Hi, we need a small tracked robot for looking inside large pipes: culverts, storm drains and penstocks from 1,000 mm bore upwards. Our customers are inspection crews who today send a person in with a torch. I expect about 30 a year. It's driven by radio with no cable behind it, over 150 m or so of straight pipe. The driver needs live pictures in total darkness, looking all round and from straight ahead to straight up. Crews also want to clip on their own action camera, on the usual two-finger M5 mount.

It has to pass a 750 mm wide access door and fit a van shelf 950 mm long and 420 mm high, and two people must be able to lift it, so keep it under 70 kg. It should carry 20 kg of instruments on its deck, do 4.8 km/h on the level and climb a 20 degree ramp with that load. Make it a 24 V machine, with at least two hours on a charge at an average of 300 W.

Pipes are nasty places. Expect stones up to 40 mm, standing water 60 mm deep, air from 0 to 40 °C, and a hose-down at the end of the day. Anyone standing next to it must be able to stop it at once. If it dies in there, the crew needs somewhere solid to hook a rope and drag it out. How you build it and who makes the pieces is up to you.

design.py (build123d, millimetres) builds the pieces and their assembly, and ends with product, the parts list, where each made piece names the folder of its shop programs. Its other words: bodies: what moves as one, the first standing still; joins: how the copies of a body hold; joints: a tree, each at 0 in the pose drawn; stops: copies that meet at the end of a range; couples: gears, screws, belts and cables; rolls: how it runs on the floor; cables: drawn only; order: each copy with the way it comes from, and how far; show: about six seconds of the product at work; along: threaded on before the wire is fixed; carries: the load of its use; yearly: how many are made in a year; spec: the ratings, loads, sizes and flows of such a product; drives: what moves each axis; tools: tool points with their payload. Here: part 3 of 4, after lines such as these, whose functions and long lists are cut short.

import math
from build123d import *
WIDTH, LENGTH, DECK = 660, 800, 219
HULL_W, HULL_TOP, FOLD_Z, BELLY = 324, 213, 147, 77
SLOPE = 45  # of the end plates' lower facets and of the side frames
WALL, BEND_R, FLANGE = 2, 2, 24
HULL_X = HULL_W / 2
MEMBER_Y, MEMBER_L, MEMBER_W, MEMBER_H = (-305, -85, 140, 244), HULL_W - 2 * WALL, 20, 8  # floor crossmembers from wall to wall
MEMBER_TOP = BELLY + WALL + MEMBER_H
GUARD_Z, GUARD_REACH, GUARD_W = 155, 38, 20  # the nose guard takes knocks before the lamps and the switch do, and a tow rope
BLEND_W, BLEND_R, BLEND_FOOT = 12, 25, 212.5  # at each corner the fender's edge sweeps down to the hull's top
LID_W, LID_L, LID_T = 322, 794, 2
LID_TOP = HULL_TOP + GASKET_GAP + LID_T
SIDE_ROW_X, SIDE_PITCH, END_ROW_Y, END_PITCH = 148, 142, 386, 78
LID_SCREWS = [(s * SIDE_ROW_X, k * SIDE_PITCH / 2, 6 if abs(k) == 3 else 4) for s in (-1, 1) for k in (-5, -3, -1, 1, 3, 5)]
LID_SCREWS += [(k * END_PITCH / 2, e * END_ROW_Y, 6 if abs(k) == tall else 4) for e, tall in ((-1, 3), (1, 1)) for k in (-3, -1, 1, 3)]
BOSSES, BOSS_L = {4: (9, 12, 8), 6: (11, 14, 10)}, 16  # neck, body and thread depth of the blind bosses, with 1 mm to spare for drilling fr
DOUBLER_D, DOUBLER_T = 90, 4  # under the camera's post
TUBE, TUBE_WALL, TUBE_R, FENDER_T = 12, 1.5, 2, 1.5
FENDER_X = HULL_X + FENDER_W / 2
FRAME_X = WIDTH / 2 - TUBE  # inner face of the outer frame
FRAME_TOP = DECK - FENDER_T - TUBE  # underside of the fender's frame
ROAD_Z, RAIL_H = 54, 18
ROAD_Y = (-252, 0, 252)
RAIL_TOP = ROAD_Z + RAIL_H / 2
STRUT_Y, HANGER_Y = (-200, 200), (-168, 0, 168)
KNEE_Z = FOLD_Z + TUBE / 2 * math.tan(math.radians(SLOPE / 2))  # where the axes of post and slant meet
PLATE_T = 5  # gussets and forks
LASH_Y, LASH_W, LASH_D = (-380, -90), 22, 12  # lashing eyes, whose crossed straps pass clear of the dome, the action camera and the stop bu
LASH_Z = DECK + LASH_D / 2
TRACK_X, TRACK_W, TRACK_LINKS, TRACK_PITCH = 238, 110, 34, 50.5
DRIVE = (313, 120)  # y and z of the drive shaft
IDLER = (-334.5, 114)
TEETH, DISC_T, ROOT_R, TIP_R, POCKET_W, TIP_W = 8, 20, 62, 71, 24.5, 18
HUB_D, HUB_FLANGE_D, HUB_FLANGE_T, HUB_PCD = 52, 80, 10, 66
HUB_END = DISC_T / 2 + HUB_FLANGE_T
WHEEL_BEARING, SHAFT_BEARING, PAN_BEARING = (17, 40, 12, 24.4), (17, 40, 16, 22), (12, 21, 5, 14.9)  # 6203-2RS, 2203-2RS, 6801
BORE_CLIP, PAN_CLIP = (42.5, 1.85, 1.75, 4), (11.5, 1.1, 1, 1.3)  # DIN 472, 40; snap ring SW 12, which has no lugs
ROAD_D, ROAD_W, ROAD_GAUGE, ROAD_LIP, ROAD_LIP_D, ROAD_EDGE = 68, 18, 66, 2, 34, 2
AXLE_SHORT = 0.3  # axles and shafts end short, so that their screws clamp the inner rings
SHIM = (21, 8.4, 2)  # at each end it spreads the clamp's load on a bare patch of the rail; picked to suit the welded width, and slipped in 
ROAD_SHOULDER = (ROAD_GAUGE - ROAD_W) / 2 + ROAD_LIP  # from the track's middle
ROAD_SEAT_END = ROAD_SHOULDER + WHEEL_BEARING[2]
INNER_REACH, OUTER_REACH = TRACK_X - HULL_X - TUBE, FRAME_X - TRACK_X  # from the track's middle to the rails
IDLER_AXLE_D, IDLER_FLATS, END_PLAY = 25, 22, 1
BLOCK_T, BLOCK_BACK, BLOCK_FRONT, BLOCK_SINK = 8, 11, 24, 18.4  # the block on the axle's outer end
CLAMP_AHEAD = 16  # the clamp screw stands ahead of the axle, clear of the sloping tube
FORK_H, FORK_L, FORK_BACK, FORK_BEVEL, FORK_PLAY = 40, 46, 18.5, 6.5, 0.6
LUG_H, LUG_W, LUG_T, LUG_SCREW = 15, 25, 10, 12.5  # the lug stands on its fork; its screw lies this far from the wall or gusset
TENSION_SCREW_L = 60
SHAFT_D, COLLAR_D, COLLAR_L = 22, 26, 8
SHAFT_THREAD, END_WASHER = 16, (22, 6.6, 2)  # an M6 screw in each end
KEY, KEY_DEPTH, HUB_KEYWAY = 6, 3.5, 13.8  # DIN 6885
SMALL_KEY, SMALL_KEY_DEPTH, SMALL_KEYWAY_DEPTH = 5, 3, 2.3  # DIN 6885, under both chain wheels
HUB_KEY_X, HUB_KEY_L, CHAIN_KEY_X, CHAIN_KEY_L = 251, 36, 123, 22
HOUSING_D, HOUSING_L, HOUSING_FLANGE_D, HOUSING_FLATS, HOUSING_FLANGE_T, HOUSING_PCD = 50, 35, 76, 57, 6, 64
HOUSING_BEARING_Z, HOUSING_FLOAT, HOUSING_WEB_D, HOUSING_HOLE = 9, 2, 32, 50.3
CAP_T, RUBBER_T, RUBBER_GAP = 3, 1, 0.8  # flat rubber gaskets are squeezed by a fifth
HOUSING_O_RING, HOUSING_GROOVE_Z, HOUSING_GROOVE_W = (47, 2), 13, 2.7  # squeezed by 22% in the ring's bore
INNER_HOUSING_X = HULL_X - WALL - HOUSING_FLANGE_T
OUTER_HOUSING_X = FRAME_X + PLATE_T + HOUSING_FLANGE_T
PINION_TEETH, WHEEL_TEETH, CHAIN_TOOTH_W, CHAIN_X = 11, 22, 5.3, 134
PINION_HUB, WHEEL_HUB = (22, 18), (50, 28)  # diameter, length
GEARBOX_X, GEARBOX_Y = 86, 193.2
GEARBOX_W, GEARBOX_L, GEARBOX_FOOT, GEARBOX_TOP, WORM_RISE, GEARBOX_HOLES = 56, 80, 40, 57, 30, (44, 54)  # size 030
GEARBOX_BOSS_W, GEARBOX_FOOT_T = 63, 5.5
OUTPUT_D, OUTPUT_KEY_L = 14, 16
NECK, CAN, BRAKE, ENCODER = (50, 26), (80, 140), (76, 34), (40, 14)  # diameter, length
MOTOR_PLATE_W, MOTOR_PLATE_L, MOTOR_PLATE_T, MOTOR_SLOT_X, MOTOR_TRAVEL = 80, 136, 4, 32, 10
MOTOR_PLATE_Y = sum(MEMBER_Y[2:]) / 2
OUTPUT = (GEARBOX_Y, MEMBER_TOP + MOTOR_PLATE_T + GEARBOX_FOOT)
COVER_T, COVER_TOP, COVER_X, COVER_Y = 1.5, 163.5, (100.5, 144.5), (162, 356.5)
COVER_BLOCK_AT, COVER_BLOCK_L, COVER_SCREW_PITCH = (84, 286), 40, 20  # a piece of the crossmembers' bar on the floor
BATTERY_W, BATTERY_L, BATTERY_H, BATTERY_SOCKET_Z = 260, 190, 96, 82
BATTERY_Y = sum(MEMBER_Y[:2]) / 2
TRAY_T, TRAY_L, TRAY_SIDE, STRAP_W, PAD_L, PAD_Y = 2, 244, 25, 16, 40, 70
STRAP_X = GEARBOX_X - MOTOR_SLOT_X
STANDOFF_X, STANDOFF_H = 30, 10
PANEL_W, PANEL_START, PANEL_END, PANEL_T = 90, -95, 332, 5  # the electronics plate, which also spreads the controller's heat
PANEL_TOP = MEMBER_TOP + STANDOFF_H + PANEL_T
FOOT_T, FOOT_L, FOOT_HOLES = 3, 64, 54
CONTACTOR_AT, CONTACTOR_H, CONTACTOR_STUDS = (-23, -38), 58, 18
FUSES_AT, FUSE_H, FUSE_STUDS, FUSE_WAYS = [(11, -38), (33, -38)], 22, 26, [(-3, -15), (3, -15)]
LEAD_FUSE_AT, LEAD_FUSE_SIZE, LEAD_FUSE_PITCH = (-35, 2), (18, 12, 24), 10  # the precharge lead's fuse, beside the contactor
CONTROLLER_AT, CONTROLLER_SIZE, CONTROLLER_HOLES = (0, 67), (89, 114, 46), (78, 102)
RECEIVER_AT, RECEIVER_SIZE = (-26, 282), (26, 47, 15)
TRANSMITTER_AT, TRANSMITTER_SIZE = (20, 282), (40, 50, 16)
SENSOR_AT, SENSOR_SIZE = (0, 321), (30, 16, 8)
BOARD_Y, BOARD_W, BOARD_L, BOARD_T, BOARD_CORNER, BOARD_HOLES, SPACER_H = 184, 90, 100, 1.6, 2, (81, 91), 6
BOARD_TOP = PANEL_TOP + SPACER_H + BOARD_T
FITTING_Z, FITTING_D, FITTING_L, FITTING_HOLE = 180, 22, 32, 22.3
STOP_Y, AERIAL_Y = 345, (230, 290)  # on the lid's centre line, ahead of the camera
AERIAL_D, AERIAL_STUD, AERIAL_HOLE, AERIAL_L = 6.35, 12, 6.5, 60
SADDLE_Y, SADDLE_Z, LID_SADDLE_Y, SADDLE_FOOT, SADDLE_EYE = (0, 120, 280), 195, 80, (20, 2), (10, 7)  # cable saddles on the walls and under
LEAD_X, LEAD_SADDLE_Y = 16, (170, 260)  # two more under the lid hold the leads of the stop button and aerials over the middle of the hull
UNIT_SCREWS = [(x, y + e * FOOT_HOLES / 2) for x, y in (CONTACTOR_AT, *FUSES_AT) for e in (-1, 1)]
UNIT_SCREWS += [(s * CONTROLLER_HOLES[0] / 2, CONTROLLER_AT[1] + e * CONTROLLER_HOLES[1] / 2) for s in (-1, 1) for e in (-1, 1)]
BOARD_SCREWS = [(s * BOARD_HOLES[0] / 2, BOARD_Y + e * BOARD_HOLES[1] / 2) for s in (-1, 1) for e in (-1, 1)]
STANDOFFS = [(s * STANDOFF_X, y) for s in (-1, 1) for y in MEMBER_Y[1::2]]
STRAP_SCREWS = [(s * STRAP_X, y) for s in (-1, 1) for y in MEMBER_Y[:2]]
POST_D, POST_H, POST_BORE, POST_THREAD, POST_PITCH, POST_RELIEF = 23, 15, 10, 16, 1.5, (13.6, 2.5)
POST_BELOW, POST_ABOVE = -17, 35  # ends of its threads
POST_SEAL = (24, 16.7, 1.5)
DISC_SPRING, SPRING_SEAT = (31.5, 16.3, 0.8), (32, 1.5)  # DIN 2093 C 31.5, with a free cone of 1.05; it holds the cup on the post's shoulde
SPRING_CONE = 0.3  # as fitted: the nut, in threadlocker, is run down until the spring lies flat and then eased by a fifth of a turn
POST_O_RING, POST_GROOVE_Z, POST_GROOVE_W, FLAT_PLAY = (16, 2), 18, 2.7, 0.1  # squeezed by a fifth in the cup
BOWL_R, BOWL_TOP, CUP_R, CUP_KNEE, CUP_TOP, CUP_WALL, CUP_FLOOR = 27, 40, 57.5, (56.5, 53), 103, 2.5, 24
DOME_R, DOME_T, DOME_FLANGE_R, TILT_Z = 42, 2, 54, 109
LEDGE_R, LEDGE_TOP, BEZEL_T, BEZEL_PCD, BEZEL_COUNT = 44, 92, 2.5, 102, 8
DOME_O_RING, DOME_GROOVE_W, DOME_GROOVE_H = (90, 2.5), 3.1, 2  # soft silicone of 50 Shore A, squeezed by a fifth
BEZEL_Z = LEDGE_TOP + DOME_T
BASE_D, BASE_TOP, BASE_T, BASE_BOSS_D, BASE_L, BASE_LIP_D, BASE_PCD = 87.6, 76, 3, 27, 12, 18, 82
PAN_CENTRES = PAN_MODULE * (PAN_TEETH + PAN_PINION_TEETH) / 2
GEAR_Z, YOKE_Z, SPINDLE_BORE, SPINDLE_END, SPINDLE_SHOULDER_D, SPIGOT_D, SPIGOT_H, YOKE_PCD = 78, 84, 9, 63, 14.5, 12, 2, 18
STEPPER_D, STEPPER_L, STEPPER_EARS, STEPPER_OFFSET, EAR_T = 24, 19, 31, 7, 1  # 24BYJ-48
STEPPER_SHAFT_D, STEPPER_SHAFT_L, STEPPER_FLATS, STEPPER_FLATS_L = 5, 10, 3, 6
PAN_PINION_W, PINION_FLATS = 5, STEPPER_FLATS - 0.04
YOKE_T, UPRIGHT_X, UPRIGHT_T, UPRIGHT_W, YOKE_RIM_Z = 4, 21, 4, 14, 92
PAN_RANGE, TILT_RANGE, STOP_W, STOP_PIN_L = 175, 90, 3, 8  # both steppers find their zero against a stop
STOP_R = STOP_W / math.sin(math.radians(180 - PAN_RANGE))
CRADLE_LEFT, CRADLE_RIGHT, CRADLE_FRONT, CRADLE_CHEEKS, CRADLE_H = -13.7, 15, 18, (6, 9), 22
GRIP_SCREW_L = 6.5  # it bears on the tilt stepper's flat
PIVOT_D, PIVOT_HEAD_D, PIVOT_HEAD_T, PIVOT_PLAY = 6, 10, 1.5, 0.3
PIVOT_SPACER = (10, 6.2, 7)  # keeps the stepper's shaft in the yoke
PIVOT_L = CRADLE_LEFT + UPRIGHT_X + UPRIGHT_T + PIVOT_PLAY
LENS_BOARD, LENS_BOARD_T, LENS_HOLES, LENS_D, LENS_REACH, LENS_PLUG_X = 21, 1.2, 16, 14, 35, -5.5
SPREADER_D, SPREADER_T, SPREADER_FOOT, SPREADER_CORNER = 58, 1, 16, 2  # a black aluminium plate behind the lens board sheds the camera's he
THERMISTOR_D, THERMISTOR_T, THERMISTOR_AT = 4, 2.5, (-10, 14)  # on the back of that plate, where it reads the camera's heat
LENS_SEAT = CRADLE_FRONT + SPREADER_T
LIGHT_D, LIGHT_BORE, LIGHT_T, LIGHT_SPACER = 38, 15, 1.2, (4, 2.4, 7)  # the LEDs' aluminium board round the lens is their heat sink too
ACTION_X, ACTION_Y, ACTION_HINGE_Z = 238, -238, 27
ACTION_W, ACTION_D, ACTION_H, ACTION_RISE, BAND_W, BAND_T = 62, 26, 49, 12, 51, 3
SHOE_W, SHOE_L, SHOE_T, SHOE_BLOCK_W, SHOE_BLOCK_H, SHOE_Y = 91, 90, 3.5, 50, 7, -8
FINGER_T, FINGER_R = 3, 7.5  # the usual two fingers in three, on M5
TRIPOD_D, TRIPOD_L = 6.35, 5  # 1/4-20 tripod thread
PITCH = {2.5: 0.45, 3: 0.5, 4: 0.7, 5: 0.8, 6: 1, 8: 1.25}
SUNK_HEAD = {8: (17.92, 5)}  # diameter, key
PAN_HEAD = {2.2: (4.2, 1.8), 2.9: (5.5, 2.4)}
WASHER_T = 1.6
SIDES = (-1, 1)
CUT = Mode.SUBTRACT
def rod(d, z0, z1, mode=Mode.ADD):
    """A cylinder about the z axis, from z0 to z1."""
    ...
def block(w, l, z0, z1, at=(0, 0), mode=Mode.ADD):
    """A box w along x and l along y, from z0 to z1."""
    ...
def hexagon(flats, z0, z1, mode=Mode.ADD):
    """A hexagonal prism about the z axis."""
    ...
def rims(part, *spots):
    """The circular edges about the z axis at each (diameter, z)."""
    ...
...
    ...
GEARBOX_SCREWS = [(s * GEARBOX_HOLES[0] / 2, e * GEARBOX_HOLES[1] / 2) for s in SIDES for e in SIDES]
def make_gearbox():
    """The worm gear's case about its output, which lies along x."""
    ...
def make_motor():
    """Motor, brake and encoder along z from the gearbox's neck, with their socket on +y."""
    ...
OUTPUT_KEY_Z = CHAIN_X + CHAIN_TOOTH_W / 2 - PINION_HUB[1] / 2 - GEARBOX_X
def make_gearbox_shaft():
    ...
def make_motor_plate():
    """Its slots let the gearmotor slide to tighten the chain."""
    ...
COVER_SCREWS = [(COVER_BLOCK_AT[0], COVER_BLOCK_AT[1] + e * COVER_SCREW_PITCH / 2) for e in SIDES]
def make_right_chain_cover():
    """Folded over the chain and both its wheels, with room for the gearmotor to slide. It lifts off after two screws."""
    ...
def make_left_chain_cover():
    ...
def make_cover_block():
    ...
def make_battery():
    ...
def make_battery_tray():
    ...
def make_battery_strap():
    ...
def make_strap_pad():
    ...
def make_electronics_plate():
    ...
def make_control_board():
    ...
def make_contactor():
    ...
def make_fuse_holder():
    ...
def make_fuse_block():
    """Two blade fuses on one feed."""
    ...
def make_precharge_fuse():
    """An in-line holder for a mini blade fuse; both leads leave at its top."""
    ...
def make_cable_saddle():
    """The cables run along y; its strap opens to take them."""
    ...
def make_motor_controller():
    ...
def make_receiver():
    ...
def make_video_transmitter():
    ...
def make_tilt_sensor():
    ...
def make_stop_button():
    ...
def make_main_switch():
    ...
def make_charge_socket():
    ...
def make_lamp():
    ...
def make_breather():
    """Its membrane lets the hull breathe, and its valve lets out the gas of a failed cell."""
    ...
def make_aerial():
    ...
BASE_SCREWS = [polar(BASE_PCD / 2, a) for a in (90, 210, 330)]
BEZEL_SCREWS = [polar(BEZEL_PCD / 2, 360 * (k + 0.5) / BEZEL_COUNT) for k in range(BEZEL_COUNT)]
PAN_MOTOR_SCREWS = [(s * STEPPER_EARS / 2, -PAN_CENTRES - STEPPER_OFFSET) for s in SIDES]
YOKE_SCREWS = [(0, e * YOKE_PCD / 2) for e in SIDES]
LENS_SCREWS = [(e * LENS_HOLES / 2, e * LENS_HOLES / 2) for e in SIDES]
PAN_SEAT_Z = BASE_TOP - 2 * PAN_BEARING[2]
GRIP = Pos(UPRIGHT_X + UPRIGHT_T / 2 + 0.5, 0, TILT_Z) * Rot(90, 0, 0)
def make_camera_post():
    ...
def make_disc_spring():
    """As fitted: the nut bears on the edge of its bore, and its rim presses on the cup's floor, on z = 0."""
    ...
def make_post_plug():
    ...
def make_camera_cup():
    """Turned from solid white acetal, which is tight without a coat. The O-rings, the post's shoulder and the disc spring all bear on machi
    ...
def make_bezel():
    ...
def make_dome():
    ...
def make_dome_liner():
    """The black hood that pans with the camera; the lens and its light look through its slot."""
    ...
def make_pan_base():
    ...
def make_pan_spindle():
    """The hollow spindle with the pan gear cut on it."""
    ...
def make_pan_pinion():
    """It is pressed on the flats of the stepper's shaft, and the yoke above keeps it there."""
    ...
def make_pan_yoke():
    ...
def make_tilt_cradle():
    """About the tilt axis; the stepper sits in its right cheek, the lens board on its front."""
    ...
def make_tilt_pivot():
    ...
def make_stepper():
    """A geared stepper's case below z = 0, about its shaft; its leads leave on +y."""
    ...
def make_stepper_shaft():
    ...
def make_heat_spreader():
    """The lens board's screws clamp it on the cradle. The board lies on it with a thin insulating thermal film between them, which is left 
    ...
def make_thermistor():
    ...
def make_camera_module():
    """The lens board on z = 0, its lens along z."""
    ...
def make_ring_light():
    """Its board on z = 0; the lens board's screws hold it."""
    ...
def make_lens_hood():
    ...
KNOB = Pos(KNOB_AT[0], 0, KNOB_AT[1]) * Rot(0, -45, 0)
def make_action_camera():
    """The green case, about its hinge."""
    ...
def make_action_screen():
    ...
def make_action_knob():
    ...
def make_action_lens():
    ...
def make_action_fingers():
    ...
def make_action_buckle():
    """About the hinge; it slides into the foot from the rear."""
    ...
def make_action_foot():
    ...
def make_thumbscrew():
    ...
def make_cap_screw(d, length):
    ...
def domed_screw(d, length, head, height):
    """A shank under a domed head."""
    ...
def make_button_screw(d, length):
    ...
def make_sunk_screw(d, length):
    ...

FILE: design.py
def make_tapping_screw(d, length):
    head, height = PAN_HEAD[d]
    with BuildPart() as screw:
        domed_screw(d, length, head, height)
        with PolarLocations(0, 2, angular_range=180):
            block(0.45 * head, 0.12 * head, 0.4 * height, height, mode=CUT)
    return screw.part


def make_set_screw(d, length):
    with BuildPart() as screw:
        rod(d, -length, 0)
        chamfer(rims(screw, (d, -length)), 0.6)
        hexagon(d / 2, -d / 2, 0, CUT)
    return screw.part


def make_nut(d, flats, height):
    with BuildPart() as nut:
        hexagon(flats, 0, height)
        Hole(d / 2)
    return nut.part


def make_cap_nut():
    with BuildPart() as nut:
        hexagon(8, 0, 4)
        rod(7.6, 4, 10)
        fillet(rims(nut, (7.6, 10)), 3.6)
        rod(5, 0, 6, CUT)
    return nut.part


def make_lock_nut():
    with BuildPart() as nut:
        hexagon(10, 0, 5.2)
        rod(9.4, 5.2, 7)
        fillet(rims(nut, (9.4, 7)), 1)
        Hole(3)
    return nut.part


def make_stop_pin():
    with BuildPart() as pin:
        rod(STOP_W, 0, STOP_PIN_L)
        chamfer(pin.edges().filter_by(GeomType.CIRCLE), 0.3)
    return pin.part


def make_o_ring(bore, cord):
    with BuildPart() as ring:
        Torus((bore + cord) / 2, cord / 2)
    return ring.part


def make_standoff():
    with BuildPart() as standoff:
        hexagon(7, 0, STANDOFF_H)
        rod(4, -6, 0)
        rod(4, 2, STANDOFF_H, CUT)
    return standoff.part


def make_inner_ring(bearing):
    return sleeve(bearing[3], bearing[0], bearing[2], 0)


def make_outer_ring(bearing):
    with BuildPart() as ring:
        add(sleeve(bearing[1], bearing[3] + 0.5, bearing[2], 0))
        chamfer(rims(ring, (bearing[1], 0), (bearing[1], bearing[2])), 0.3)
    return ring.part


def make_circlip():
    groove, _, thickness, width = BORE_CLIP
    with BuildPart() as ring:
        add(sleeve(groove, groove - 2 * width, thickness, 0))
        block(groove / 2, groove / 6, 0, thickness, (groove / 2, 0), CUT)
        with Locations(*[polar((groove - width) / 2, e * 17) for e in SIDES]):
            Hole(width / 5)
    return ring.part


def make_snap_ring():
    groove, _, thickness, width = PAN_CLIP
    with BuildPart() as ring:
        add(sleeve(groove + 2 * width, groove, thickness, 0))
        block(groove, groove / 6, 0, thickness, (groove / 2, 0), CUT)
    return ring.part


def make_key(size, length):
    """A parallel key along z, on the floor of its keyway at x = 0."""
    with BuildPart() as key:
        with BuildSketch(Plane.YZ):
            SlotOverall(length, size, rotation=90)
        extrude(amount=size)
    return key.part


# ---------------------------------------------------------------- places


def across(side, x, y, z, turn=0, way=1):
    """On that side, with the piece's z pointing outward (way -1: inward) and its x turned up from forward."""
    return Location(Plane((side * x, y, z), (0, *polar(1, turn)), (side * way, 0, 0)))


def upright(x, y, z, turn=0):
    """In a plane along the robot, with the piece's z to the right."""
    return across(1, x, y, z, turn)


def facing(x, y, z, way=1):
    """With the piece's z pointing forward (way -1: back) and its y up."""
    return Location(Plane((x, y, z), (-way, 0, 0), (0, way, 0)))


def sloping(x, length):
    """The two sloping members of this length that stand on the ends of a wheel rail."""
    y, z = polar(length / 2, 180 - SLOPE)
    foot = -slope_y(RAIL_TOP) + TUBE / 2 / math.sin(math.radians(SLOPE))
    return [Pos(x, 0, 0) * Rot(0, 0, end) * upright(0, foot + y, RAIL_TOP + z, -SLOPE) for end in (0, 180)]


FLIP, RADIAL = Rot(180, 0, 0), Rot(0, 90, 0)
OUTER_X, INNER_X = FRAME_X + TUBE / 2, HULL_X + TUBE / 2
FENDERS = [Pos(s * FENDER_X, 0, FRAME_TOP + TUBE / 2) for s in SIDES]
TENSIONERS = [(s, x, way) for s in SIDES for x, way in ((HULL_X, 1), (FRAME_X, -1))]
ROAD_AXLES = [across(s, TRACK_X, y, ROAD_Z) for s in SIDES for y in ROAD_Y]
ROAD_WHEELS = [axle * turn for axle in ROAD_AXLES for turn in (FLIP, Location())]
IDLERS = [across(s, TRACK_X, *IDLER) for s in SIDES]
SPROCKETS = [across(s, TRACK_X, *DRIVE, DRIVE_TURN) for s in SIDES]
SHAFTS = [across(s, 0, *DRIVE, DRIVE_TURN) for s in SIDES]
HOUSINGS = [across(s, x, *DRIVE, 0, way) for s in SIDES for x, way in ((INNER_HOUSING_X, 1), (OUTER_HOUSING_X, -1))]
SHAFT_BEARINGS = [p * Pos(0, 0, HOUSING_BEARING_Z - HOUSING_FLOAT * (n % 2)) for n, p in enumerate(HOUSINGS)]
END_WASHERS = [p * Pos(0, 0, z + way * AXLE_SHORT) * turn for p in SHAFTS for way, z, turn in zip(SIDES, SHAFT_ENDS, (FLIP, Location()))]
OUTPUTS = [across(s, GEARBOX_X, *OUTPUT, PINION_TURN - 180) for s in SIDES]
DISC_SCREWS = [disc * Pos(*polar(HUB_PCD / 2, a), -DISC_T / 2) * FLIP for disc in SPROCKETS + IDLERS for a in (45, 135, 225, 315)]
MOTOR_SCREWS = [Pos(s * GEARBOX_X + e * MOTOR_SLOT_X, y, MEMBER_TOP + MOTOR_PLATE_T) for s in SIDES for e in SIDES for y in MEMBER_Y[2:]]
GEARBOX_FEET = [Pos(s * GEARBOX_X + x, GEARBOX_Y + y, MEMBER_TOP) for s in SIDES for x, y in GEARBOX_SCREWS]
SADDLES = [across(s, HULL_X - WALL, y, SADDLE_Z, 90, -1) for s in SIDES for y in SADDLE_Y]

SADDLES += [Pos(x, y, LID_TOP - LID_T) * FLIP for x, y in ((0, LID_SADDLE_Y), *[(LEAD_X, y) for y in LEAD_SADDLE_Y])]
HEAD = Pos(0, 0, LID_TOP)
FITTINGS, AERIALS = [*[facing(x, LENGTH / 2, FITTING_Z) for x in FRONT_HOLES], HEAD * Pos(0, STOP_Y)], [HEAD * Pos(0, y) for y in AERIAL_Y]
ON_GASKET, BEHIND_PANEL = Pos(0, 0, RUBBER_GAP), Pos(0, 0, -WALL) * FLIP
TILT = HEAD * Pos(0, 0, TILT_Z)
STEPPERS = [HEAD * Pos(0, -PAN_CENTRES, BASE_TOP - BASE_T) * Rot(0, 0, 180), TILT * upright(CRADLE_RIGHT + EAR_T, 0, 0)]
LENS = TILT * facing(0, LENS_SEAT, 0)
LIGHT = LENS * Pos(0, 0, LENS_BOARD_T + LIGHT_SPACER[2])
ACTION = Pos(ACTION_X, ACTION_Y, DECK + ACTION_HINGE_Z)

if __name__ == "__main__":
    def copies(piece, places):
        return [place * piece for place in places]

    assembly = Compound(children=[
        Location() * make_hull_shell(),  # Hull shell-1
        Location() * make_left_wall(),  # Left wall-1
        Location() * make_right_wall(),  # Right wall-1
        *copies(make_lid_boss(6), [Pos(x, y, HULL_TOP - WALL) for x, y, size in LID_SCREWS if size == 6]),  # Lid boss M6
        *copies(make_lid_boss(4), [Pos(x, y, HULL_TOP - WALL) for x, y, size in LID_SCREWS if size == 4]),  # Lid boss M4
        *copies(make_crossmember(), [Pos(0, y, MEMBER_TOP - MEMBER_H / 2) for y in MEMBER_Y]),  # Crossmember
        *copies(make_cover_block(), [Pos(s * COVER_BLOCK_AT[0], COVER_BLOCK_AT[1], MEMBER_TOP - MEMBER_H / 2) * Rot(0, 0, 90) for s in SIDES]),  # Cover block
        *copies(make_housing_ring(), [across(s, HULL_X, *DRIVE) for s in SIDES]),  # Housing ring
        *copies(make_hanger(), [upright(s * INNER_X, y, RAIL_TOP + HANGER[0] / 2, 90) for s in SIDES for y in HANGER_Y]),  # Hanger
        *copies(make_slant_hanger(), [p for s in SIDES for p in sloping(s * INNER_X, SLANT_HANGER[0])]),  # Slant hanger
        *copies(make_wheel_rail(), [upright(s * x, 0, ROAD_Z) for s in SIDES for x in (INNER_X, OUTER_X)]),  # Wheel rail
        *copies(make_fender_rail(), [f * Rot(0, 0, a * s) * Pos(0, -FENDER_END[0] / 2) for s, f in zip(SIDES, FENDERS) for a in (-90, 90)]),  # Fender rail
        *copies(make_fender_end(), [f * Rot(0, 0, a) * Pos(0, -FENDER_RAIL[0] / 2) for f in FENDERS for a in (0, 180)]),  # Fender end
        *copies(make_fender_bearer(), FENDERS),  # Fender bearer
        *copies(make_fender(), [f * Pos(0, 0, TUBE / 2) for f in FENDERS]),  # Fender
        *copies(make_corner_post(), [Pos(s * OUTER_X, 0) * Rot(0, 0, a) * upright(0, -FENDER_RAIL[0] / 2, KNEE_Z + CORNER_POST[0] / 2, -90) for s in SIDES for a in (0, 180)]),  # Corner post
        *copies(make_slant(), [p for s in SIDES for p in sloping(s * OUTER_X, SLANT[0])]),  # Slant
        *copies(make_strut(), [upright(s * OUTER_X, y, RAIL_TOP + STRUT[0] / 2, 90) for s in SIDES for y in STRUT_Y]),  # Strut
        *copies(make_idler_gusset(), [upright(s * (FRAME_X + PLATE_T / 2), 0, 0) for s in SIDES]),  # Idler gusset
        *copies(make_drive_gusset(), [upright(s * (FRAME_X + PLATE_T / 2), 0, 0) for s in SIDES]),  # Drive gusset
        *copies(make_tension_fork(), [across(s, x, *IDLER, 0, way) for s, x, way in TENSIONERS]),  # Tension fork
        *copies(make_tension_lug(), [across(s, x + way * PLATE_T, IDLER[0] + FORK_L + LUG_T / 2, IDLER[1], 0, way) for s, x, way in TENSIONERS]),  # Tension lug
        *copies(make_axle_seat(), [upright(s * x, y, ROAD_Z) for s in SIDES for x in (HULL_X + TUBE + PLATE_T / 2, FRAME_X - PLATE_T / 2) for y in ROAD_Y]),  # Axle seat
        *copies(make_lashing_eye(), [upright(s * (WIDTH + PLATE_T) / 2, y, LASH_Z) for s in SIDES for y in LASH_Y]),  # Lashing eye
        *copies(make_corner_blend(), [facing(s * HULL_X, e * (LENGTH - WALL) / 2, BLEND_FOOT, -s) for s in SIDES for e in SIDES]),  # Corner blend
        *copies(make_guard_post(), [Pos(s * GUARD_BAR[0] / 2, LENGTH / 2 + GUARD_POST[0] / 2, GUARD_Z) * Rot(0, 0, -90) * Rot(90 + s * 90, 0, 0) for s in SIDES]),  # Guard post
        Pos(0, LENGTH / 2 + GUARD_POST[0], GUARD_Z) * Rot(0, 0, 180) * make_guard_bar(),  # Guard bar-1

        *copies(make_track(), [Pos(s * TRACK_X, 0) for s in SIDES]),  # Track
        *copies(make_track_cord(), [Pos(s * TRACK_X, 0) for s in SIDES]),  # Track cord
        *copies(make_road_axle(), ROAD_AXLES),  # Road axle
        *copies(make_road_wheel(), [p * Pos(0, 0, ROAD_SHOULDER - ROAD_LIP) for p in ROAD_WHEELS]),  # Road wheel
        *copies(make_inner_ring(WHEEL_BEARING), [p * Pos(0, 0, ROAD_SHOULDER) for p in ROAD_WHEELS]),  # Road bearing inner
        *copies(make_outer_ring(WHEEL_BEARING), [p * Pos(0, 0, ROAD_SHOULDER) for p in ROAD_WHEELS]),  # Road bearing outer
        *copies(make_circlip(), [p * Pos(0, 0, ROAD_SEAT_END) for p in ROAD_WHEELS]),  # Wheel circlip
        *copies(make_inner_sleeve(), [p * FLIP * Pos(0, 0, ROAD_SEAT_END) for p in ROAD_AXLES]),  # Inner sleeve
        *copies(make_outer_sleeve(), [p * Pos(0, 0, ROAD_SEAT_END) for p in ROAD_AXLES]),  # Outer sleeve
        *copies(sleeve(*SHIM, 0), [p * Pos(0, 0, z) for p in ROAD_AXLES for z in (-INNER_REACH, OUTER_REACH - SHIM[2])]),  # Axle shim
        *copies(make_cap_screw(8, 30), [p * FLIP * Pos(0, 0, INNER_REACH + TUBE + WASHER_T) for p in ROAD_AXLES]),  # Inner axle screw
        *copies(sleeve(16, 8.4, WASHER_T, 0), [p * FLIP * Pos(0, 0, INNER_REACH + TUBE) for p in ROAD_AXLES]),  # Axle washer
        *copies(make_button_screw(8, 30), [p * Pos(0, 0, OUTER_REACH + TUBE) for p in ROAD_AXLES]),  # Outer axle screw

        *copies(make_sprocket(), SPROCKETS + IDLERS),  # Sprocket
        *copies(sleeve(12, 6.4, WASHER_T, 0), DISC_SCREWS),  # Sprocket washer
        *copies(make_cap_screw(6, 30), [p * Pos(0, 0, WASHER_T) for p in DISC_SCREWS]),  # Sprocket screw
        *copies(make_idler_hub(), IDLERS),  # Idler hub
        *copies(make_inner_ring(WHEEL_BEARING), [p * Pos(0, 0, z) for p in IDLERS for z in (-HUB_END, HUB_SEAT_Z)]),  # Idler bearing inner
        *copies(make_outer_ring(WHEEL_BEARING), [p * Pos(0, 0, z) for p in IDLERS for z in (-HUB_END, HUB_SEAT_Z)]),  # Idler bearing outer
        *copies(make_idler_axle(), IDLERS),  # Idler axle
        *copies(make_idler_spacer(), [p * Pos(0, 0, -HUB_SEAT_Z) for p in IDLERS]),  # Idler spacer
        *copies(make_idler_sleeve(), [p * Pos(0, 0, HUB_END) for p in IDLERS]),  # Idler sleeve
        *copies(make_axle_block(), [p * Pos(0, 0, OUTER_REACH) for p in IDLERS]),  # Axle block
        *copies(make_sunk_screw(8, 25), [p * Pos(0, 0, OUTER_REACH - (BLOCK_SINK - SUNK_HEAD[8][0]) / 2) for p in IDLERS]),  # Block screw
        *copies(sleeve(16, 8.4, WASHER_T, 0), [p * Pos(CLAMP_AHEAD, 0, OUTER_REACH + PLATE_T) for p in IDLERS]),  # Idler clamp washer
        *copies(make_cap_screw(8, 14), [p * Pos(CLAMP_AHEAD, 0, OUTER_REACH + PLATE_T + WASHER_T) for p in IDLERS]),  # Idler clamp screw
        *copies(make_set_screw(8, TENSION_SCREW_L), [facing(s * (x + way * LUG_SCREW), IDLER[0] + IDLER_AXLE_D / 2 + TENSION_SCREW_L, IDLER[1]) for s, x, way in TENSIONERS]),  # Tension screw

        *copies(make_drive_hub(), SPROCKETS),  # Drive hub
        *copies(make_set_screw(6, 6), [p * Pos(SHAFT_D / 2 - KEY_DEPTH + KEY + 6, 0, HUB_SCREW_Z) * RADIAL for p in SPROCKETS]),  # Hub set screw
        *copies(make_drive_shaft(), SHAFTS),  # Drive shaft
        *copies(make_key(KEY, HUB_KEY_L), [p * Pos(SHAFT_D / 2 - KEY_DEPTH, 0, HUB_KEY_X) for p in SHAFTS]),  # Hub key
        *copies(make_key(SMALL_KEY, CHAIN_KEY_L), [p * Pos(SHAFT_BEARING[0] / 2 - SMALL_KEY_DEPTH, 0, CHAIN_KEY_X) for p in SHAFTS]),  # Chain wheel key
        *copies(make_bearing_housing(), HOUSINGS),  # Bearing housing
        *copies(make_inner_ring(SHAFT_BEARING), SHAFT_BEARINGS),  # Shaft bearing inner
        *copies(make_outer_ring(SHAFT_BEARING), SHAFT_BEARINGS),  # Shaft bearing outer
        *copies(make_circlip(), [p * FLIP for p in SHAFT_BEARINGS[::2]]),  # Housing circlip
        *copies(sleeve(*END_WASHER, 0), END_WASHERS),  # Shaft washer
        *copies(make_button_screw(6, 16), [p * Pos(0, 0, END_WASHER[2]) for p in END_WASHERS]),  # Shaft screw
        *copies(make_shaft_seal(), [p * Pos(0, 0, HOUSING_L) * FLIP for p in HOUSINGS]),  # Shaft seal
        *copies(make_o_ring(*HOUSING_O_RING), [p * Pos(0, 0, HOUSING_GROOVE_Z) for p in HOUSINGS[::2]]),  # Housing O-ring
        *copies(make_cap_gasket(), [p * FLIP for p in HOUSINGS[1::2]]),  # Cap gasket
        *copies(make_housing_cap(), [p * FLIP * Pos(0, 0, RUBBER_GAP) for p in HOUSINGS[1::2]]),  # Housing cap
        *copies(make_cap_screw(5, 14), [p * FLIP * Pos(*polar(HOUSING_PCD / 2, a)) for p in HOUSINGS[::2] for a in (0, 90, 180, 270)]),  # Inner housing screw
        *copies(make_button_screw(5, 14), [p * FLIP * Pos(*polar(HOUSING_PCD / 2, a), RUBBER_GAP + CAP_T) for p in HOUSINGS[1::2] for a in (0, 90, 180, 270)]),  # Outer housing screw
        *copies(make_chain_wheel(), [p * Pos(0, 0, CHAIN_X) for p in SHAFTS]),  # Chain wheel
        *copies(make_chain_spacer(), [p * Pos(0, 0, CHAIN_WHEEL_END) for p in SHAFTS]),  # Chain spacer
        *copies(make_chain(), [Pos(s * CHAIN_X, 0) for s in SIDES]),  # Chain
        *copies(make_gearbox(), [Pos(s * GEARBOX_X, *OUTPUT) for s in SIDES]),  # Gearbox
        *copies(make_motor(), [facing(s * GEARBOX_X, GEARBOX_Y - GEARBOX_L / 2 - NECK[1], OUTPUT[1] + WORM_RISE, -1) for s in SIDES]),  # Motor
        *copies(make_gearbox_shaft(), OUTPUTS),  # Gearbox shaft
        *copies(make_key(SMALL_KEY, OUTPUT_KEY_L), [p * Pos(OUTPUT_D / 2 - SMALL_KEY_DEPTH, 0, OUTPUT_KEY_Z) for p in OUTPUTS]),  # Pinion key
        *copies(make_chain_pinion(), [p * Pos(0, 0, CHAIN_X - GEARBOX_X) for p in OUTPUTS]),  # Chain pinion
        *copies(make_set_screw(4, 4), [p * Pos(-OUTPUT_D / 2 - 4, 0, CHAIN_X - GEARBOX_X - PINION_HUB[1] / 2) * FLIP * Rot(0, -90, 0) for p in OUTPUTS]),  # Pinion set screw
        *copies(make_motor_plate(), [Pos(s * GEARBOX_X, MOTOR_PLATE_Y, MEMBER_TOP) for s in SIDES]),  # Motor plate
        *copies(make_cap_screw(6, 18), [p * FLIP for p in GEARBOX_FEET]),  # Gearbox screw
        *copies(make_lock_nut(), [p * Pos(0, 0, MOTOR_PLATE_T + GEARBOX_FOOT_T) for p in GEARBOX_FEET]),  # Gearbox nut
        *copies(sleeve(12, 6.4, WASHER_T, 0), MOTOR_SCREWS),  # Motor plate washer
        *copies(make_cap_screw(6, 12), [p * Pos(0, 0, WASHER_T) for p in MOTOR_SCREWS]),  # Motor plate screw
        Location() * make_left_chain_cover(),  # Left chain cover-1
        Location() * make_right_chain_cover(),  # Right chain cover-1
        *copies(make_button_screw(5, 8), [Pos(s * x, y, MEMBER_TOP + COVER_T) for s in SIDES for x, y in COVER_SCREWS]),  # Cover screw

        Pos(0, BATTERY_Y, MEMBER_TOP) * make_battery_tray(),  # Battery tray-1
        Pos(0, BATTERY_Y, MEMBER_TOP + TRAY_T) * make_battery(),  # Battery-1
        *copies(make_battery_strap(), [Pos(s * STRAP_X, BATTERY_Y, MEMBER_TOP + TRAY_T) for s in SIDES]),  # Battery strap
        *copies(make_strap_pad(), [Pos(s * STRAP_X, BATTERY_Y + e * PAD_Y, MEMBER_TOP + TRAY_T + BATTERY_H) for s in SIDES for e in SIDES]),  # Strap pad
        *copies(make_cap_screw(6, 10), [Pos(x, y, MEMBER_TOP + 2 * TRAY_T) for x, y in STRAP_SCREWS]),  # Strap screw
        *copies(make_standoff(), [Pos(x, y, MEMBER_TOP) for x, y in STANDOFFS]),  # Plate standoff
        Pos(0, 0, PANEL_TOP - PANEL_T) * make_electronics_plate(),  # Electronics plate-1
        *copies(make_cap_screw(4, 10), [Pos(x, y, PANEL_TOP) for x, y in STANDOFFS]),  # Plate screw
        Pos(*CONTACTOR_AT, PANEL_TOP) * make_contactor(),  # Contactor-1
        Pos(*FUSES_AT[0], PANEL_TOP) * make_fuse_holder(),  # Main fuse-1
        Pos(*FUSES_AT[1], PANEL_TOP) * make_fuse_block(),  # Fuse block-1
        Pos(*LEAD_FUSE_AT, PANEL_TOP) * make_precharge_fuse(),  # Precharge fuse-1
        Pos(*CONTROLLER_AT, PANEL_TOP) * make_motor_controller(),  # Motor controller-1
        *copies(make_cap_screw(3, 8), [Pos(x, y, PANEL_TOP + FOOT_T) for x, y in UNIT_SCREWS]),  # Unit screw
        *copies(sleeve(6, 3.2, SPACER_H, 0), [Pos(x, y, PANEL_TOP) for x, y in BOARD_SCREWS]),  # Board spacer
        Pos(0, BOARD_Y, BOARD_TOP - BOARD_T) * make_control_board(),  # Control board-1
        *copies(make_cap_screw(3, 12), [Pos(x, y, BOARD_TOP) for x, y in BOARD_SCREWS]),  # Board screw
        Pos(*RECEIVER_AT, PANEL_TOP) * make_receiver(),  # Receiver-1
        Pos(*TRANSMITTER_AT, PANEL_TOP) * make_video_transmitter(),  # Video transmitter-1
        Pos(*SENSOR_AT, PANEL_TOP) * make_tilt_sensor(),  # Tilt sensor-1
        *copies(make_lamp(), [FITTINGS[n] * ON_GASKET for n in (0, 4)]),  # Lamp
        FITTINGS[1] * ON_GASKET * make_charge_socket(),  # Charge socket-1
        FITTINGS[2] * ON_GASKET * make_breather(),  # Breather-1
        FITTINGS[3] * ON_GASKET * make_main_switch(),  # Main switch-1
        FITTINGS[5] * ON_GASKET * make_stop_button(),  # Stop button-1
        *copies(sleeve(26, FITTING_D, RUBBER_T, 0), FITTINGS),  # Panel gasket
        *copies(make_nut(FITTING_D, 25, 3), [p * BEHIND_PANEL for p in FITTINGS]),  # Panel nut
        *copies(make_aerial(), [p * ON_GASKET for p in AERIALS]),  # Aerial
        *copies(sleeve(12, AERIAL_D, RUBBER_T, 0), AERIALS),  # Aerial gasket
        *copies(make_nut(AERIAL_D, 8, 2), [p * BEHIND_PANEL for p in AERIALS]),  # Aerial nut
        *copies(make_cable_saddle(), SADDLES),  # Cable saddle

        Pos(0, 0, HULL_TOP) * make_lid_gasket(),  # Lid gasket-1
        Pos(0, 0, LID_TOP - LID_T) * make_lid(),  # Lid-1
        HEAD * Pos(0, 0, -LID_T - DOUBLER_T) * make_lid_doubler(),  # Lid doubler-1
        *copies(sleeve(12, 6.4, WASHER_T, 0), [Pos(x, y, LID_TOP) for x, y, size in LID_SCREWS if size == 6]),  # Lid washer
        *copies(make_cap_screw(6, 12), [Pos(x, y, LID_TOP + WASHER_T) for x, y, size in LID_SCREWS if size == 6]),  # Lid cap screw
        *copies(make_button_screw(4, 8), [Pos(x, y, LID_TOP) for x, y, size in LID_SCREWS if size == 4]),  # Lid button screw

        HEAD * make_camera_post(),  # Camera post-1
        HEAD * sleeve(*POST_SEAL, 0),  # Post seal-1
        HEAD * Pos(0, 0, POST_GROOVE_Z) * make_o_ring(*POST_O_RING),  # Post O-ring-1
        *copies(make_nut(POST_THREAD, 24, 8), [HEAD * Pos(0, 0, -LID_T - DOUBLER_T) * FLIP, HEAD * Pos(0, 0, CUP_FLOOR + SPRING_CONE + DISC_SPRING[2])]),  # Post nut
        HEAD * Pos(0, 0, CUP_FLOOR) * make_disc_spring(),  # Disc spring-1
        HEAD * Pos(0, 0, POST_BELOW) * make_post_plug(),  # Post plug-1
        HEAD * make_camera_cup(),  # Camera cup-1
        HEAD * make_pan_base(),  # Pan base-1
        HEAD * Pos(0, -STOP_R, BASE_TOP - BASE_T) * make_stop_pin(),  # Stop pin-1
        *copies(make_tapping_screw(2.9, 9.5), [HEAD * Pos(x, y, BASE_TOP) for x, y in BASE_SCREWS]),  # Base screw
        *copies(make_inner_ring(PAN_BEARING), [HEAD * Pos(0, 0, PAN_SEAT_Z + k * PAN_BEARING[2]) for k in (0, 1)]),  # Pan bearing inner
        *copies(make_outer_ring(PAN_BEARING), [HEAD * Pos(0, 0, PAN_SEAT_Z + k * PAN_BEARING[2]) for k in (0, 1)]),  # Pan bearing outer
        HEAD * make_pan_spindle(),  # Pan spindle-1
        HEAD * Pos(0, 0, PAN_SEAT_Z) * FLIP * make_snap_ring(),  # Pan circlip-1
        *copies(make_stepper(), STEPPERS),  # Stepper
        *copies(make_stepper_shaft(), STEPPERS),  # Stepper shaft
        *copies(make_cap_screw(3, 4), [HEAD * Pos(x, y, BASE_TOP - BASE_T - EAR_T) * FLIP for x, y in PAN_MOTOR_SCREWS]),  # Pan stepper screw
        STEPPERS[0] * Pos(0, 0, STEPPER_SHAFT_L - PAN_PINION_W) * make_pan_pinion(),  # Pan pinion-1
        HEAD * make_pan_yoke(),  # Pan yoke-1
        *copies(make_cap_screw(2.5, 10), [HEAD * Pos(x, y, YOKE_Z + YOKE_T) for x, y in YOKE_SCREWS]),  # Yoke screw
        HEAD * GRIP * Pos(0, 0, STEPPER_FLATS / 2 + GRIP_SCREW_L) * make_tapping_screw(2.2, GRIP_SCREW_L),  # Grip screw-1
        TILT * make_tilt_cradle(),  # Tilt cradle-1
        *copies(make_tapping_screw(2.9, 9.5), [STEPPERS[1] * Pos(e * STEPPER_EARS / 2, STEPPER_OFFSET) for e in SIDES]),  # Tilt stepper screw
        LENS * Pos(0, 0, -SPREADER_T) * make_heat_spreader(),  # Heat spreader-1
        LENS * Pos(-THERMISTOR_AT[0], THERMISTOR_AT[1], -SPREADER_T) * FLIP * make_thermistor(),  # Thermistor-1
        LENS * make_camera_module(),  # Camera module-1
        *copies(sleeve(*LIGHT_SPACER, 0), [LENS * Pos(x, y, LENS_BOARD_T) for x, y in LENS_SCREWS]),  # Light spacer
        LIGHT * make_ring_light(),  # Ring light-1
        *copies(make_tapping_screw(2.2, 16), [LIGHT * Pos(x, y, LIGHT_T) for x, y in LENS_SCREWS]),  # Lens board screw
        LIGHT * Pos(0, 0, LIGHT_T) * make_lens_hood(),  # Lens hood-1
        TILT * across(-1, -CRADLE_LEFT, 0, 0) * make_tilt_pivot(),  # Tilt pivot-1
        TILT * across(-1, -CRADLE_LEFT, 0, 0) * sleeve(*PIVOT_SPACER, 0),  # Pivot spacer-1

        TILT * across(-1, PIVOT_L + PIVOT_HEAD_T - CRADLE_LEFT, 0, 0) * make_tapping_screw(2.9, 19),  # Pivot screw-1
        HEAD * make_dome_liner(),  # Dome liner-1
        HEAD * Pos(0, 0, LEDGE_TOP - DOME_GROOVE_H + DOME_O_RING[1] / 2) * make_o_ring(*DOME_O_RING),  # Dome O-ring-1
        HEAD * make_dome(),  # Dome-1
        HEAD * Pos(0, 0, BEZEL_Z) * make_bezel(),  # Bezel-1
        *copies(make_tapping_screw(2.9, 13), [HEAD * Pos(x, y, BEZEL_Z + BEZEL_T) for x, y in BEZEL_SCREWS]),  # Bezel screw

        Pos(ACTION_X, ACTION_Y + SHOE_Y, DECK) * make_action_foot(),  # Action foot-1
        ACTION * make_action_buckle(),  # Action buckle-1
        ACTION * make_action_camera(),  # Action camera-1
        ACTION * make_action_screen(),  # Action screen-1
        ACTION * make_action_lens(),  # Action lens-1
        ACTION * KNOB * make_action_knob(),  # Action knob-1
        ACTION * make_action_fingers(),  # Action fingers-1
        ACTION * across(1, 2.5 * FINGER_T, 0, 0) * make_thumbscrew(),  # Thumbscrew-1
        ACTION * across(-1, 2.5 * FINGER_T, 0, 0) * make_cap_nut(),  # Cap nut-1
    ])


# ---------------------------------------------------------------- product

BLACK, ZINC, CREAM = "black paint", "zinc steel", "#ddd9bd plastic"


def made(name, material, finish):
    return {name: {"folder": name.lower().replace(" ", "_"), "material": material, "finish": finish}}


def bought(name, what, material=None, finish=None, grams=None, **more):
    given = {"bought": what, "material": material, "finish": finish, "grams": grams, **more}
    return {name: {key: value for key, value in given.items() if value is not None}}


def thread(male, d, pitch, z0, z1, at=(0, 0)):
    return {"male": male, "d": d, "pitch": pitch, "from": [*at, z0], "to": [*at, z1]}


def cross_thread(d, r0, r1, z):
    return [{"male": False, "d": d, "pitch": PITCH[d], "from": [r0, 0, z], "to": [r1, 0, z]}]


def some(piece, count, group=0):
    """The names of the copies in one of the equal groups of a piece: a side, an axle or a housing."""
    return [f"{piece}-{group * count + k + 1}" for k in range(count)]


def one(piece, k=0):
    return f"{piece}-{k + 1}"


def put(names, way=None, travel=None):
    step = {"put": [names] if isinstance(names, str) else names}
    return {**step, "from": list(way), "travel": travel} if way else step


def steer(names, *moves):
    """A way in of several straight moves, listed from the piece's place outward."""
    return {**put(names), "path": moves}


def way_of(place, x=0, y=0, z=0):
    """A direction of a placed piece, in the robot's frame."""
    return list((place * Pos(x, y, z)).position - place.position)


TRACK_NAME = "snowmobile rubber track with steel cords and clips, 110 x 50.5 x 34 pitches"
GEARMOTOR = "worm-geared DC motor 24 V 400 W 3000 rpm, gearbox size 030 7.5:1, with spring-applied brake 2.5 N m and Hall encoder"
STEPPER = "geared stepper motor 24BYJ-48 12 V 1 W, gearbox 64:1"
SEALED_BEARING, ALIGNING_BEARING = "sealed ball bearing 6203-2RS, 17x40x12", "sealed self-aligning ball bearing 2203-2RS, 17x40x16"
ACTION_CAMERA = "action camera in waterproof case, with its own battery and card"
PANEL_THREAD = [thread(True, FITTING_D, 1, 0, -14)]

PIECES = {}
for entry in [
    *[made(name, "mild steel S235", BLACK) for name in (
        "Hull shell", "Left wall", "Right wall", "Crossmember", "Housing ring", "Hanger", "Slant hanger", "Wheel rail", "Fender rail", "Fender end", "Fender bearer",
        "Fender", "Corner post", "Slant", "Strut", "Idler gusset", "Drive gusset", "Tension fork", "Tension lug", "Lid boss M6", "Lid boss M4", "Lid",
        "Lid doubler", "Housing cap", "Axle block", "Axle seat", "Corner blend", "Guard post", "Guard bar", "Cover block", "Lashing eye")],
    *[made(name, "mild steel S235", ZINC) for name in ("Motor plate", "Battery strap", "Drive hub")],
    *[made(name, "steel C45", ZINC) for name in ("Road axle", "Idler axle")],
    made("Drive shaft", "stainless steel 420", "steel"),
    *[made(name, "free-cutting steel 11SMnPb30", ZINC) for name in ("Inner sleeve", "Outer sleeve", "Idler sleeve", "Idler spacer", "Chain spacer")],
    made("Sprocket", "PA6", CREAM),
    made("Road wheel", "acetal (POM)", CREAM),
    *[made(name, "aluminium 6061-T6", "aluminium") for name in ("Idler hub", "Bearing housing", "Electronics plate", "Pan base", "Pan spindle")],
    *[made(name, "aluminium 5052-H32", "aluminium") for name in ("Battery tray", "Left chain cover", "Right chain cover")],
    made("Heat spreader", "aluminium 5052-H32", "black anodised aluminium"),
    made("Camera cup", "acetal (POM)", "#e9e9f2 plastic"),
    *[made(name, "PA12", "black plastic") for name in ("Pan yoke", "Tilt cradle", "Dome liner", "Bezel")],
    made("Camera post", "aluminium 6061-T6", "#e9e9f2 paint"),
    *[made(name, "foam", "black foam") for name in ("Lid gasket", "Strap pad")],
    made("Cap gasket", "rubber NBR", "black rubber"),
    made("Pan pinion", "acetal (POM)", "white plastic"),
    made("Tilt pivot", "brass C360", "brass"),
    made("Control board", "FR4", "green plastic"),

    bought("Track", TRACK_NAME, "rubber", "#6b6d72 rubber", 1750),
    bought("Track cord", TRACK_NAME, "steel", ZINC, 750),
    *[bought(f"{where} bearing {ring}", SEALED_BEARING, "steel", "steel", grams) for where in ("Road", "Idler") for ring, grams in (("inner", 20), ("outer", 45))],
    *[bought(f"Shaft bearing {ring}", ALIGNING_BEARING, "steel", "steel", grams) for ring, grams in (("inner", 20), ("outer", 70))],
    *[bought(f"Pan bearing {ring}", "BEARING 6801") for ring in ("inner", "outer")],
    *[bought(name, what, "spring steel", "blackened steel", flexible=True) for name, what in (
        ("Wheel circlip", "circlip DIN 472 40x1.75"), ("Housing circlip", "circlip DIN 472 40x1.75"), ("Pan circlip", "snap ring SW 12x1, without lugs"))],
    bought("Shaft seal", "shaft seal DIN 3760 A 22x35x7, with stainless spring", "rubber NBR", "black rubber", 8),
    bought("Shaft washer", "washer DIN 440 R 6.6x22x2", "steel", ZINC),
    bought("Axle shim", "hardened shim washer 8.4x21x2", "steel", ZINC),
    bought("Post O-ring", "ORING 16x2", "rubber NBR"),
    bought("Housing O-ring", "ORING 47x2", "rubber NBR"),
    bought("Dome O-ring", "ORING 90x2.5", "silicone"),
    *[bought(name, f"parallel key DIN 6885 A {size}", "steel", "steel") for name, size in (("Hub key", "6x6x36"), ("Chain wheel key", "5x5x22"), ("Pinion key", "5x5x16"))],
    bought("Chain", "roller chain 06B-1, 42 links with joining link", "steel", "blackened steel", 160),
    bought("Chain wheel", "chain wheel 06B-1, 22 teeth, bore 17 with keyway", "steel", "steel"),
    bought("Chain pinion", "chain wheel 06B-1, 11 teeth, bore 14 with keyway, hub faced to 18", "steel", "steel", threads=cross_thread(4, -PINION_HUB[0] / 2, -OUTPUT_D / 2, -PINION_HUB[1] / 2)),
    bought("Gearbox", GEARMOTOR, "aluminium", "#3d6ea5 paint", 1100),
    bought("Motor", GEARMOTOR, "steel", "dark grey paint", 2700),
    bought("Gearbox shaft", GEARMOTOR, "steel", "steel", 110),
    bought("Battery", "LiFePO4 battery pack 25.6 V 30 Ah 90 A, with protection board (BMS) and thermistor", "plastic", "#2f5f9e plastic", 7000),
    bought("Contactor", "DC contactor 100 A, coil 24 V 4 W", "plastic", "dark grey plastic", 200),
    bought("Main fuse", "MIDI fuse 60 A 58 V in holder", "plastic", "#c0281e plastic", 40),
    bought("Fuse block", "two-way fuse block with blade fuses 3 A and 15 A, 58 V", "plastic", "#d9822b plastic", 40),
    bought("Precharge fuse", "in-line holder with mini blade fuse 2 A, 58 V", "plastic", "black plastic", 8),
    bought("Motor controller", "two-channel motor controller 24 V 2 x 60 A, with heat sink and serial watchdog", "aluminium", "aluminium", 240),
    bought("Receiver", "radio control receiver 2.4 GHz with telemetry return, serial, 5 V 0.5 W", "plastic", "black plastic", 15),
    bought("Video transmitter", "analogue video transmitter 5.8 GHz, composite input, 12 V 4 W", "aluminium", "#c0281e paint", 40),
    bought("Tilt sensor", "pitch and roll sensor 5 V 0.1 W, I2C", "plastic", "#2f5f9e plastic", 6),
    bought("Stop button", "emergency stop button 22 mm, twist release, two normally closed contacts, 24 V 3 A, IP65", "plastic", "#c0281e plastic", 45, threads=PANEL_THREAD),
    bought("Main switch", "rotary main switch 22 mm, 24 V 5 A, IP65", "stainless steel", "steel", 40, threads=PANEL_THREAD),
    bought("Charge socket", "keyed charge socket 22 mm with cap, 30 V 10 A, IP67", "brass", "chrome", 40, threads=PANEL_THREAD),
    bought("Lamp", "LED panel lamp 24 V 3 W, 22 mm, IP67", "aluminium", "chrome", 45, threads=PANEL_THREAD),
    bought("Breather", "breather membrane with 5 kPa relief valve, 22 mm, IP67", "aluminium", "aluminium", 25, threads=PANEL_THREAD),
    bought("Aerial", "whip aerial 2.4 and 5.8 GHz on sealed SMA bulkhead", "plastic", "black plastic", 10, threads=[thread(True, AERIAL_D, 0.7, 0, -AERIAL_STUD)]),
    bought("Panel nut", "panel nut M22x1", "brass", "chrome", threads=[thread(False, FITTING_D, 1, 0, 3)]),
    *[bought(name, f"sealing washer {size}", "rubber NBR", "black rubber") for name, size in (("Panel gasket", "22x26x1"), ("Aerial gasket", "6.35x12x1"))],
    bought("Aerial nut", "SMA nut 1/4-36", "brass", "brass", threads=[thread(False, AERIAL_D, 0.7, 0, 2)]),
    bought("Plate standoff", "hexagon standoff M4x10, male and female", "brass", "brass", threads=[thread(True, 4, 0.7, 0, -6), thread(False, 4, 0.7, STANDOFF_H, 2)]),
    bought("Cable saddle", "self-adhesive releasable cable saddle 20x20", "nylon", "white plastic"),
    bought("Board spacer", "round spacer 6x3.2x6", "nylon", "white plastic"),
    bought("Post seal", "bonded seal M16, 16.7x24x1.5", "steel", ZINC),
    bought("Disc spring", "disc spring DIN 2093 C 31.5x16.3x0.8", "spring steel", "blackened steel", flexible=True),
    bought("Post plug", "slit sealing insert for an M16 gland, 11 x 8, four holes of 2", "rubber NBR", "black rubber"),
    bought("Pivot spacer", "round spacer 10x6.2x7", "nylon", "white plastic"),
    bought("Stepper", STEPPER, "steel", ZINC, 26),
    bought("Stepper shaft", STEPPER, "brass", "brass", 2),
    bought("Camera module", "board camera 21 x 21 with M12 lens, composite video, 12 V 1.5 W", "plastic", "grey plastic", 12),
    bought("Ring light", "LED board 38 x 15 for M12 lens, three white LEDs of 60 degrees on one side, 24 V 1.5 W", "aluminium", "black paint", 5),
    bought("Thermistor", "NTC thermistor 10 k, B 3950, epoxy-coated disc 4 x 2.5, 125 C", "plastic", "#2f5f9e plastic"),
    bought("Light spacer", "round spacer 4x2.4x7", "nylon", "white plastic"),
    bought("Lens hood", "soft foam lens ring with flocked face for M12 lens, 18 x 12", "foam", "black foam"),
    bought("Dome", "smoked camera dome 84 mm with flange", "acrylic", "#18181c clear", 43),
    bought("Action camera", ACTION_CAMERA, "plastic", "#5fd24f plastic", 105, threads=[thread(False, TRIPOD_D, 1.27, ACTION_RISE, ACTION_RISE + TRIPOD_L + 2)]),
    bought("Action screen", ACTION_CAMERA, "glass", "#565b5c plastic", 5),
    bought("Action lens", ACTION_CAMERA, "glass", "black plastic", 5),
    bought("Action knob", ACTION_CAMERA, "plastic", "black plastic", 1),
    bought("Action fingers", "tripod adapter 1/4-20 with two hinge fingers", "plastic", "black plastic", 5, threads=[thread(True, TRIPOD_D, 1.27, ACTION_RISE, ACTION_RISE + TRIPOD_L)]),
    bought("Action foot", "self-adhesive action camera mount with buckle", "plastic", "black plastic", 40),
    bought("Action buckle", "self-adhesive action camera mount with buckle", "plastic", "black plastic", 12),
    bought("Thumbscrew", "action camera thumbscrew M5x20", "stainless steel", "black plastic", 8, threads=[thread(True, 5, 0.8, -10, -5 * FINGER_T - 5)]),
    bought("Cap nut", "DIN1587 M5", finish="blackened steel"),
    *[bought(name, size, finish=ZINC) for name, size in (("Inner axle screw", "ISO4762 M8x30"), ("Lid cap screw", "ISO4762 M6x12"), ("Lid washer", "ISO7089 M6"), ("Lid button screw", "ISO7380 M4x8"))],
    *[bought(name, size) for size, names in {
        "ISO7380 M8x30": ["Outer axle screw"], "ISO4762 M8x14": ["Idler clamp screw"], "ISO10642 M8x25": ["Block screw"], "ISO7089 M8": ["Axle washer", "Idler clamp washer"],
        "ISO7089 M6": ["Sprocket washer", "Motor plate washer"], "ISO4762 M6x30": ["Sprocket screw"], "ISO4026 M8x60": ["Tension screw"], "ISO4026 M6x6": ["Hub set screw"],
        "ISO7380 M6x16": ["Shaft screw"], "ISO4026 M4x4": ["Pinion set screw"], "ISO4762 M5x14": ["Inner housing screw"], "ISO7380 M5x14": ["Outer housing screw"],
        "ISO4762 M6x18": ["Gearbox screw"], "ISO7040 M6": ["Gearbox nut"], "ISO4762 M6x12": ["Motor plate screw"], "ISO4762 M6x10": ["Strap screw"], "ISO7380 M5x8": ["Cover screw"],
        "ISO4762 M4x10": ["Plate screw"], "ISO4762 M3x8": ["Unit screw"], "ISO4762 M3x12": ["Board screw"], "ISO4035 M16x1.5": ["Post nut"], "ISO2338 3x8": ["Stop pin"],
        "ISO4762 M3x4": ["Pan stepper screw"], "ISO4762 M2.5x10": ["Yoke screw"], "TAPPING 2.9x9.5": ["Base screw", "Tilt stepper screw"],
        "TAPPING 2.2x16": ["Lens board screw"], "TAPPING 2.2x6.5": ["Grip screw"], "TAPPING 2.9x19": ["Pivot screw"], "TAPPING 2.9x13": ["Bezel screw"]}.items() for name in names],
]:
    PIECES.update(entry)

ABOVE, BELOW, AHEAD, BEHIND, RIGHT, LEFT = (0, 0, 1), (0, 0, -1), (0, 1, 0), (0, -1, 0), (1, 0, 0), (-1, 0, 0)
BODIES, JOINS, JOINTS, COUPLES, STOPS, DRIVES = {"frame": ["Hull shell-1"]}, [], [], [], [], []
WELDING, RUNNING_GEAR, DRIVE_LINE = [], [], []


def join(kind, name, *others):
    JOINS.extend([name, other, kind] for other in others)


def hinge(name, on, copies, at, axis=LEFT, **more):
    BODIES[name] = copies
    JOINTS.append({"name": name, "type": "hinge", "on": on, "moves": name, "at": list(at), "axis": list(axis), **more})


def group(name, *steps):
    return {"group": name, "steps": list(steps)}


def weld(steps, name, way, *others):
    """Lays a piece in the jig and MIG-welds it to the others."""
    steps.append(put(name, way, 30))
    join("weld", name, *others)


def bearing(where, k):
    return [one(f"{where} bearing inner", k), one(f"{where} bearing outer", k)]


# Weld beads are left off; the hull's seams, bosses and rings are welded all round and leak-tested
# The screws of the running gear and drives, and the post's nuts, are set in threadlocker, which is not listed as a join
# Only the lid's bosses are cut in the whole weldment: welded in blank, they are drilled and tapped from above, with the lid as the template.
# The other cuts that follow welding are made in the groups below, before these join the hull: each ring in its wall, each lug on its fork, each drive gusset in its side frame.
HULL_SHEETS = {"Hull shell-1": [], "Left wall-1": [], "Right wall-1": []}
for size in BOSSES:
    for k, (x, y, _) in enumerate(screw for screw in LID_SCREWS if screw[2] == size):
        sheet = "Hull shell-1" if abs(y) == END_ROW_Y else "Left wall-1" if x < 0 else "Right wall-1"
        HULL_SHEETS[sheet].append(one(f"Lid boss M{size}", k))
        join("weld", sheet, HULL_SHEETS[sheet][-1])
WELDING += [put("Hull shell-1"), put(HULL_SHEETS["Hull shell-1"], BELOW, 10)]
for member in some("Crossmember", len(MEMBER_Y)):
    weld(WELDING, member, ABOVE, "Hull shell-1")
for cover_block in some("Cover block", 2):
    weld(WELDING, cover_block, ABOVE, "Hull shell-1")  # across its two ends, clear of its threads
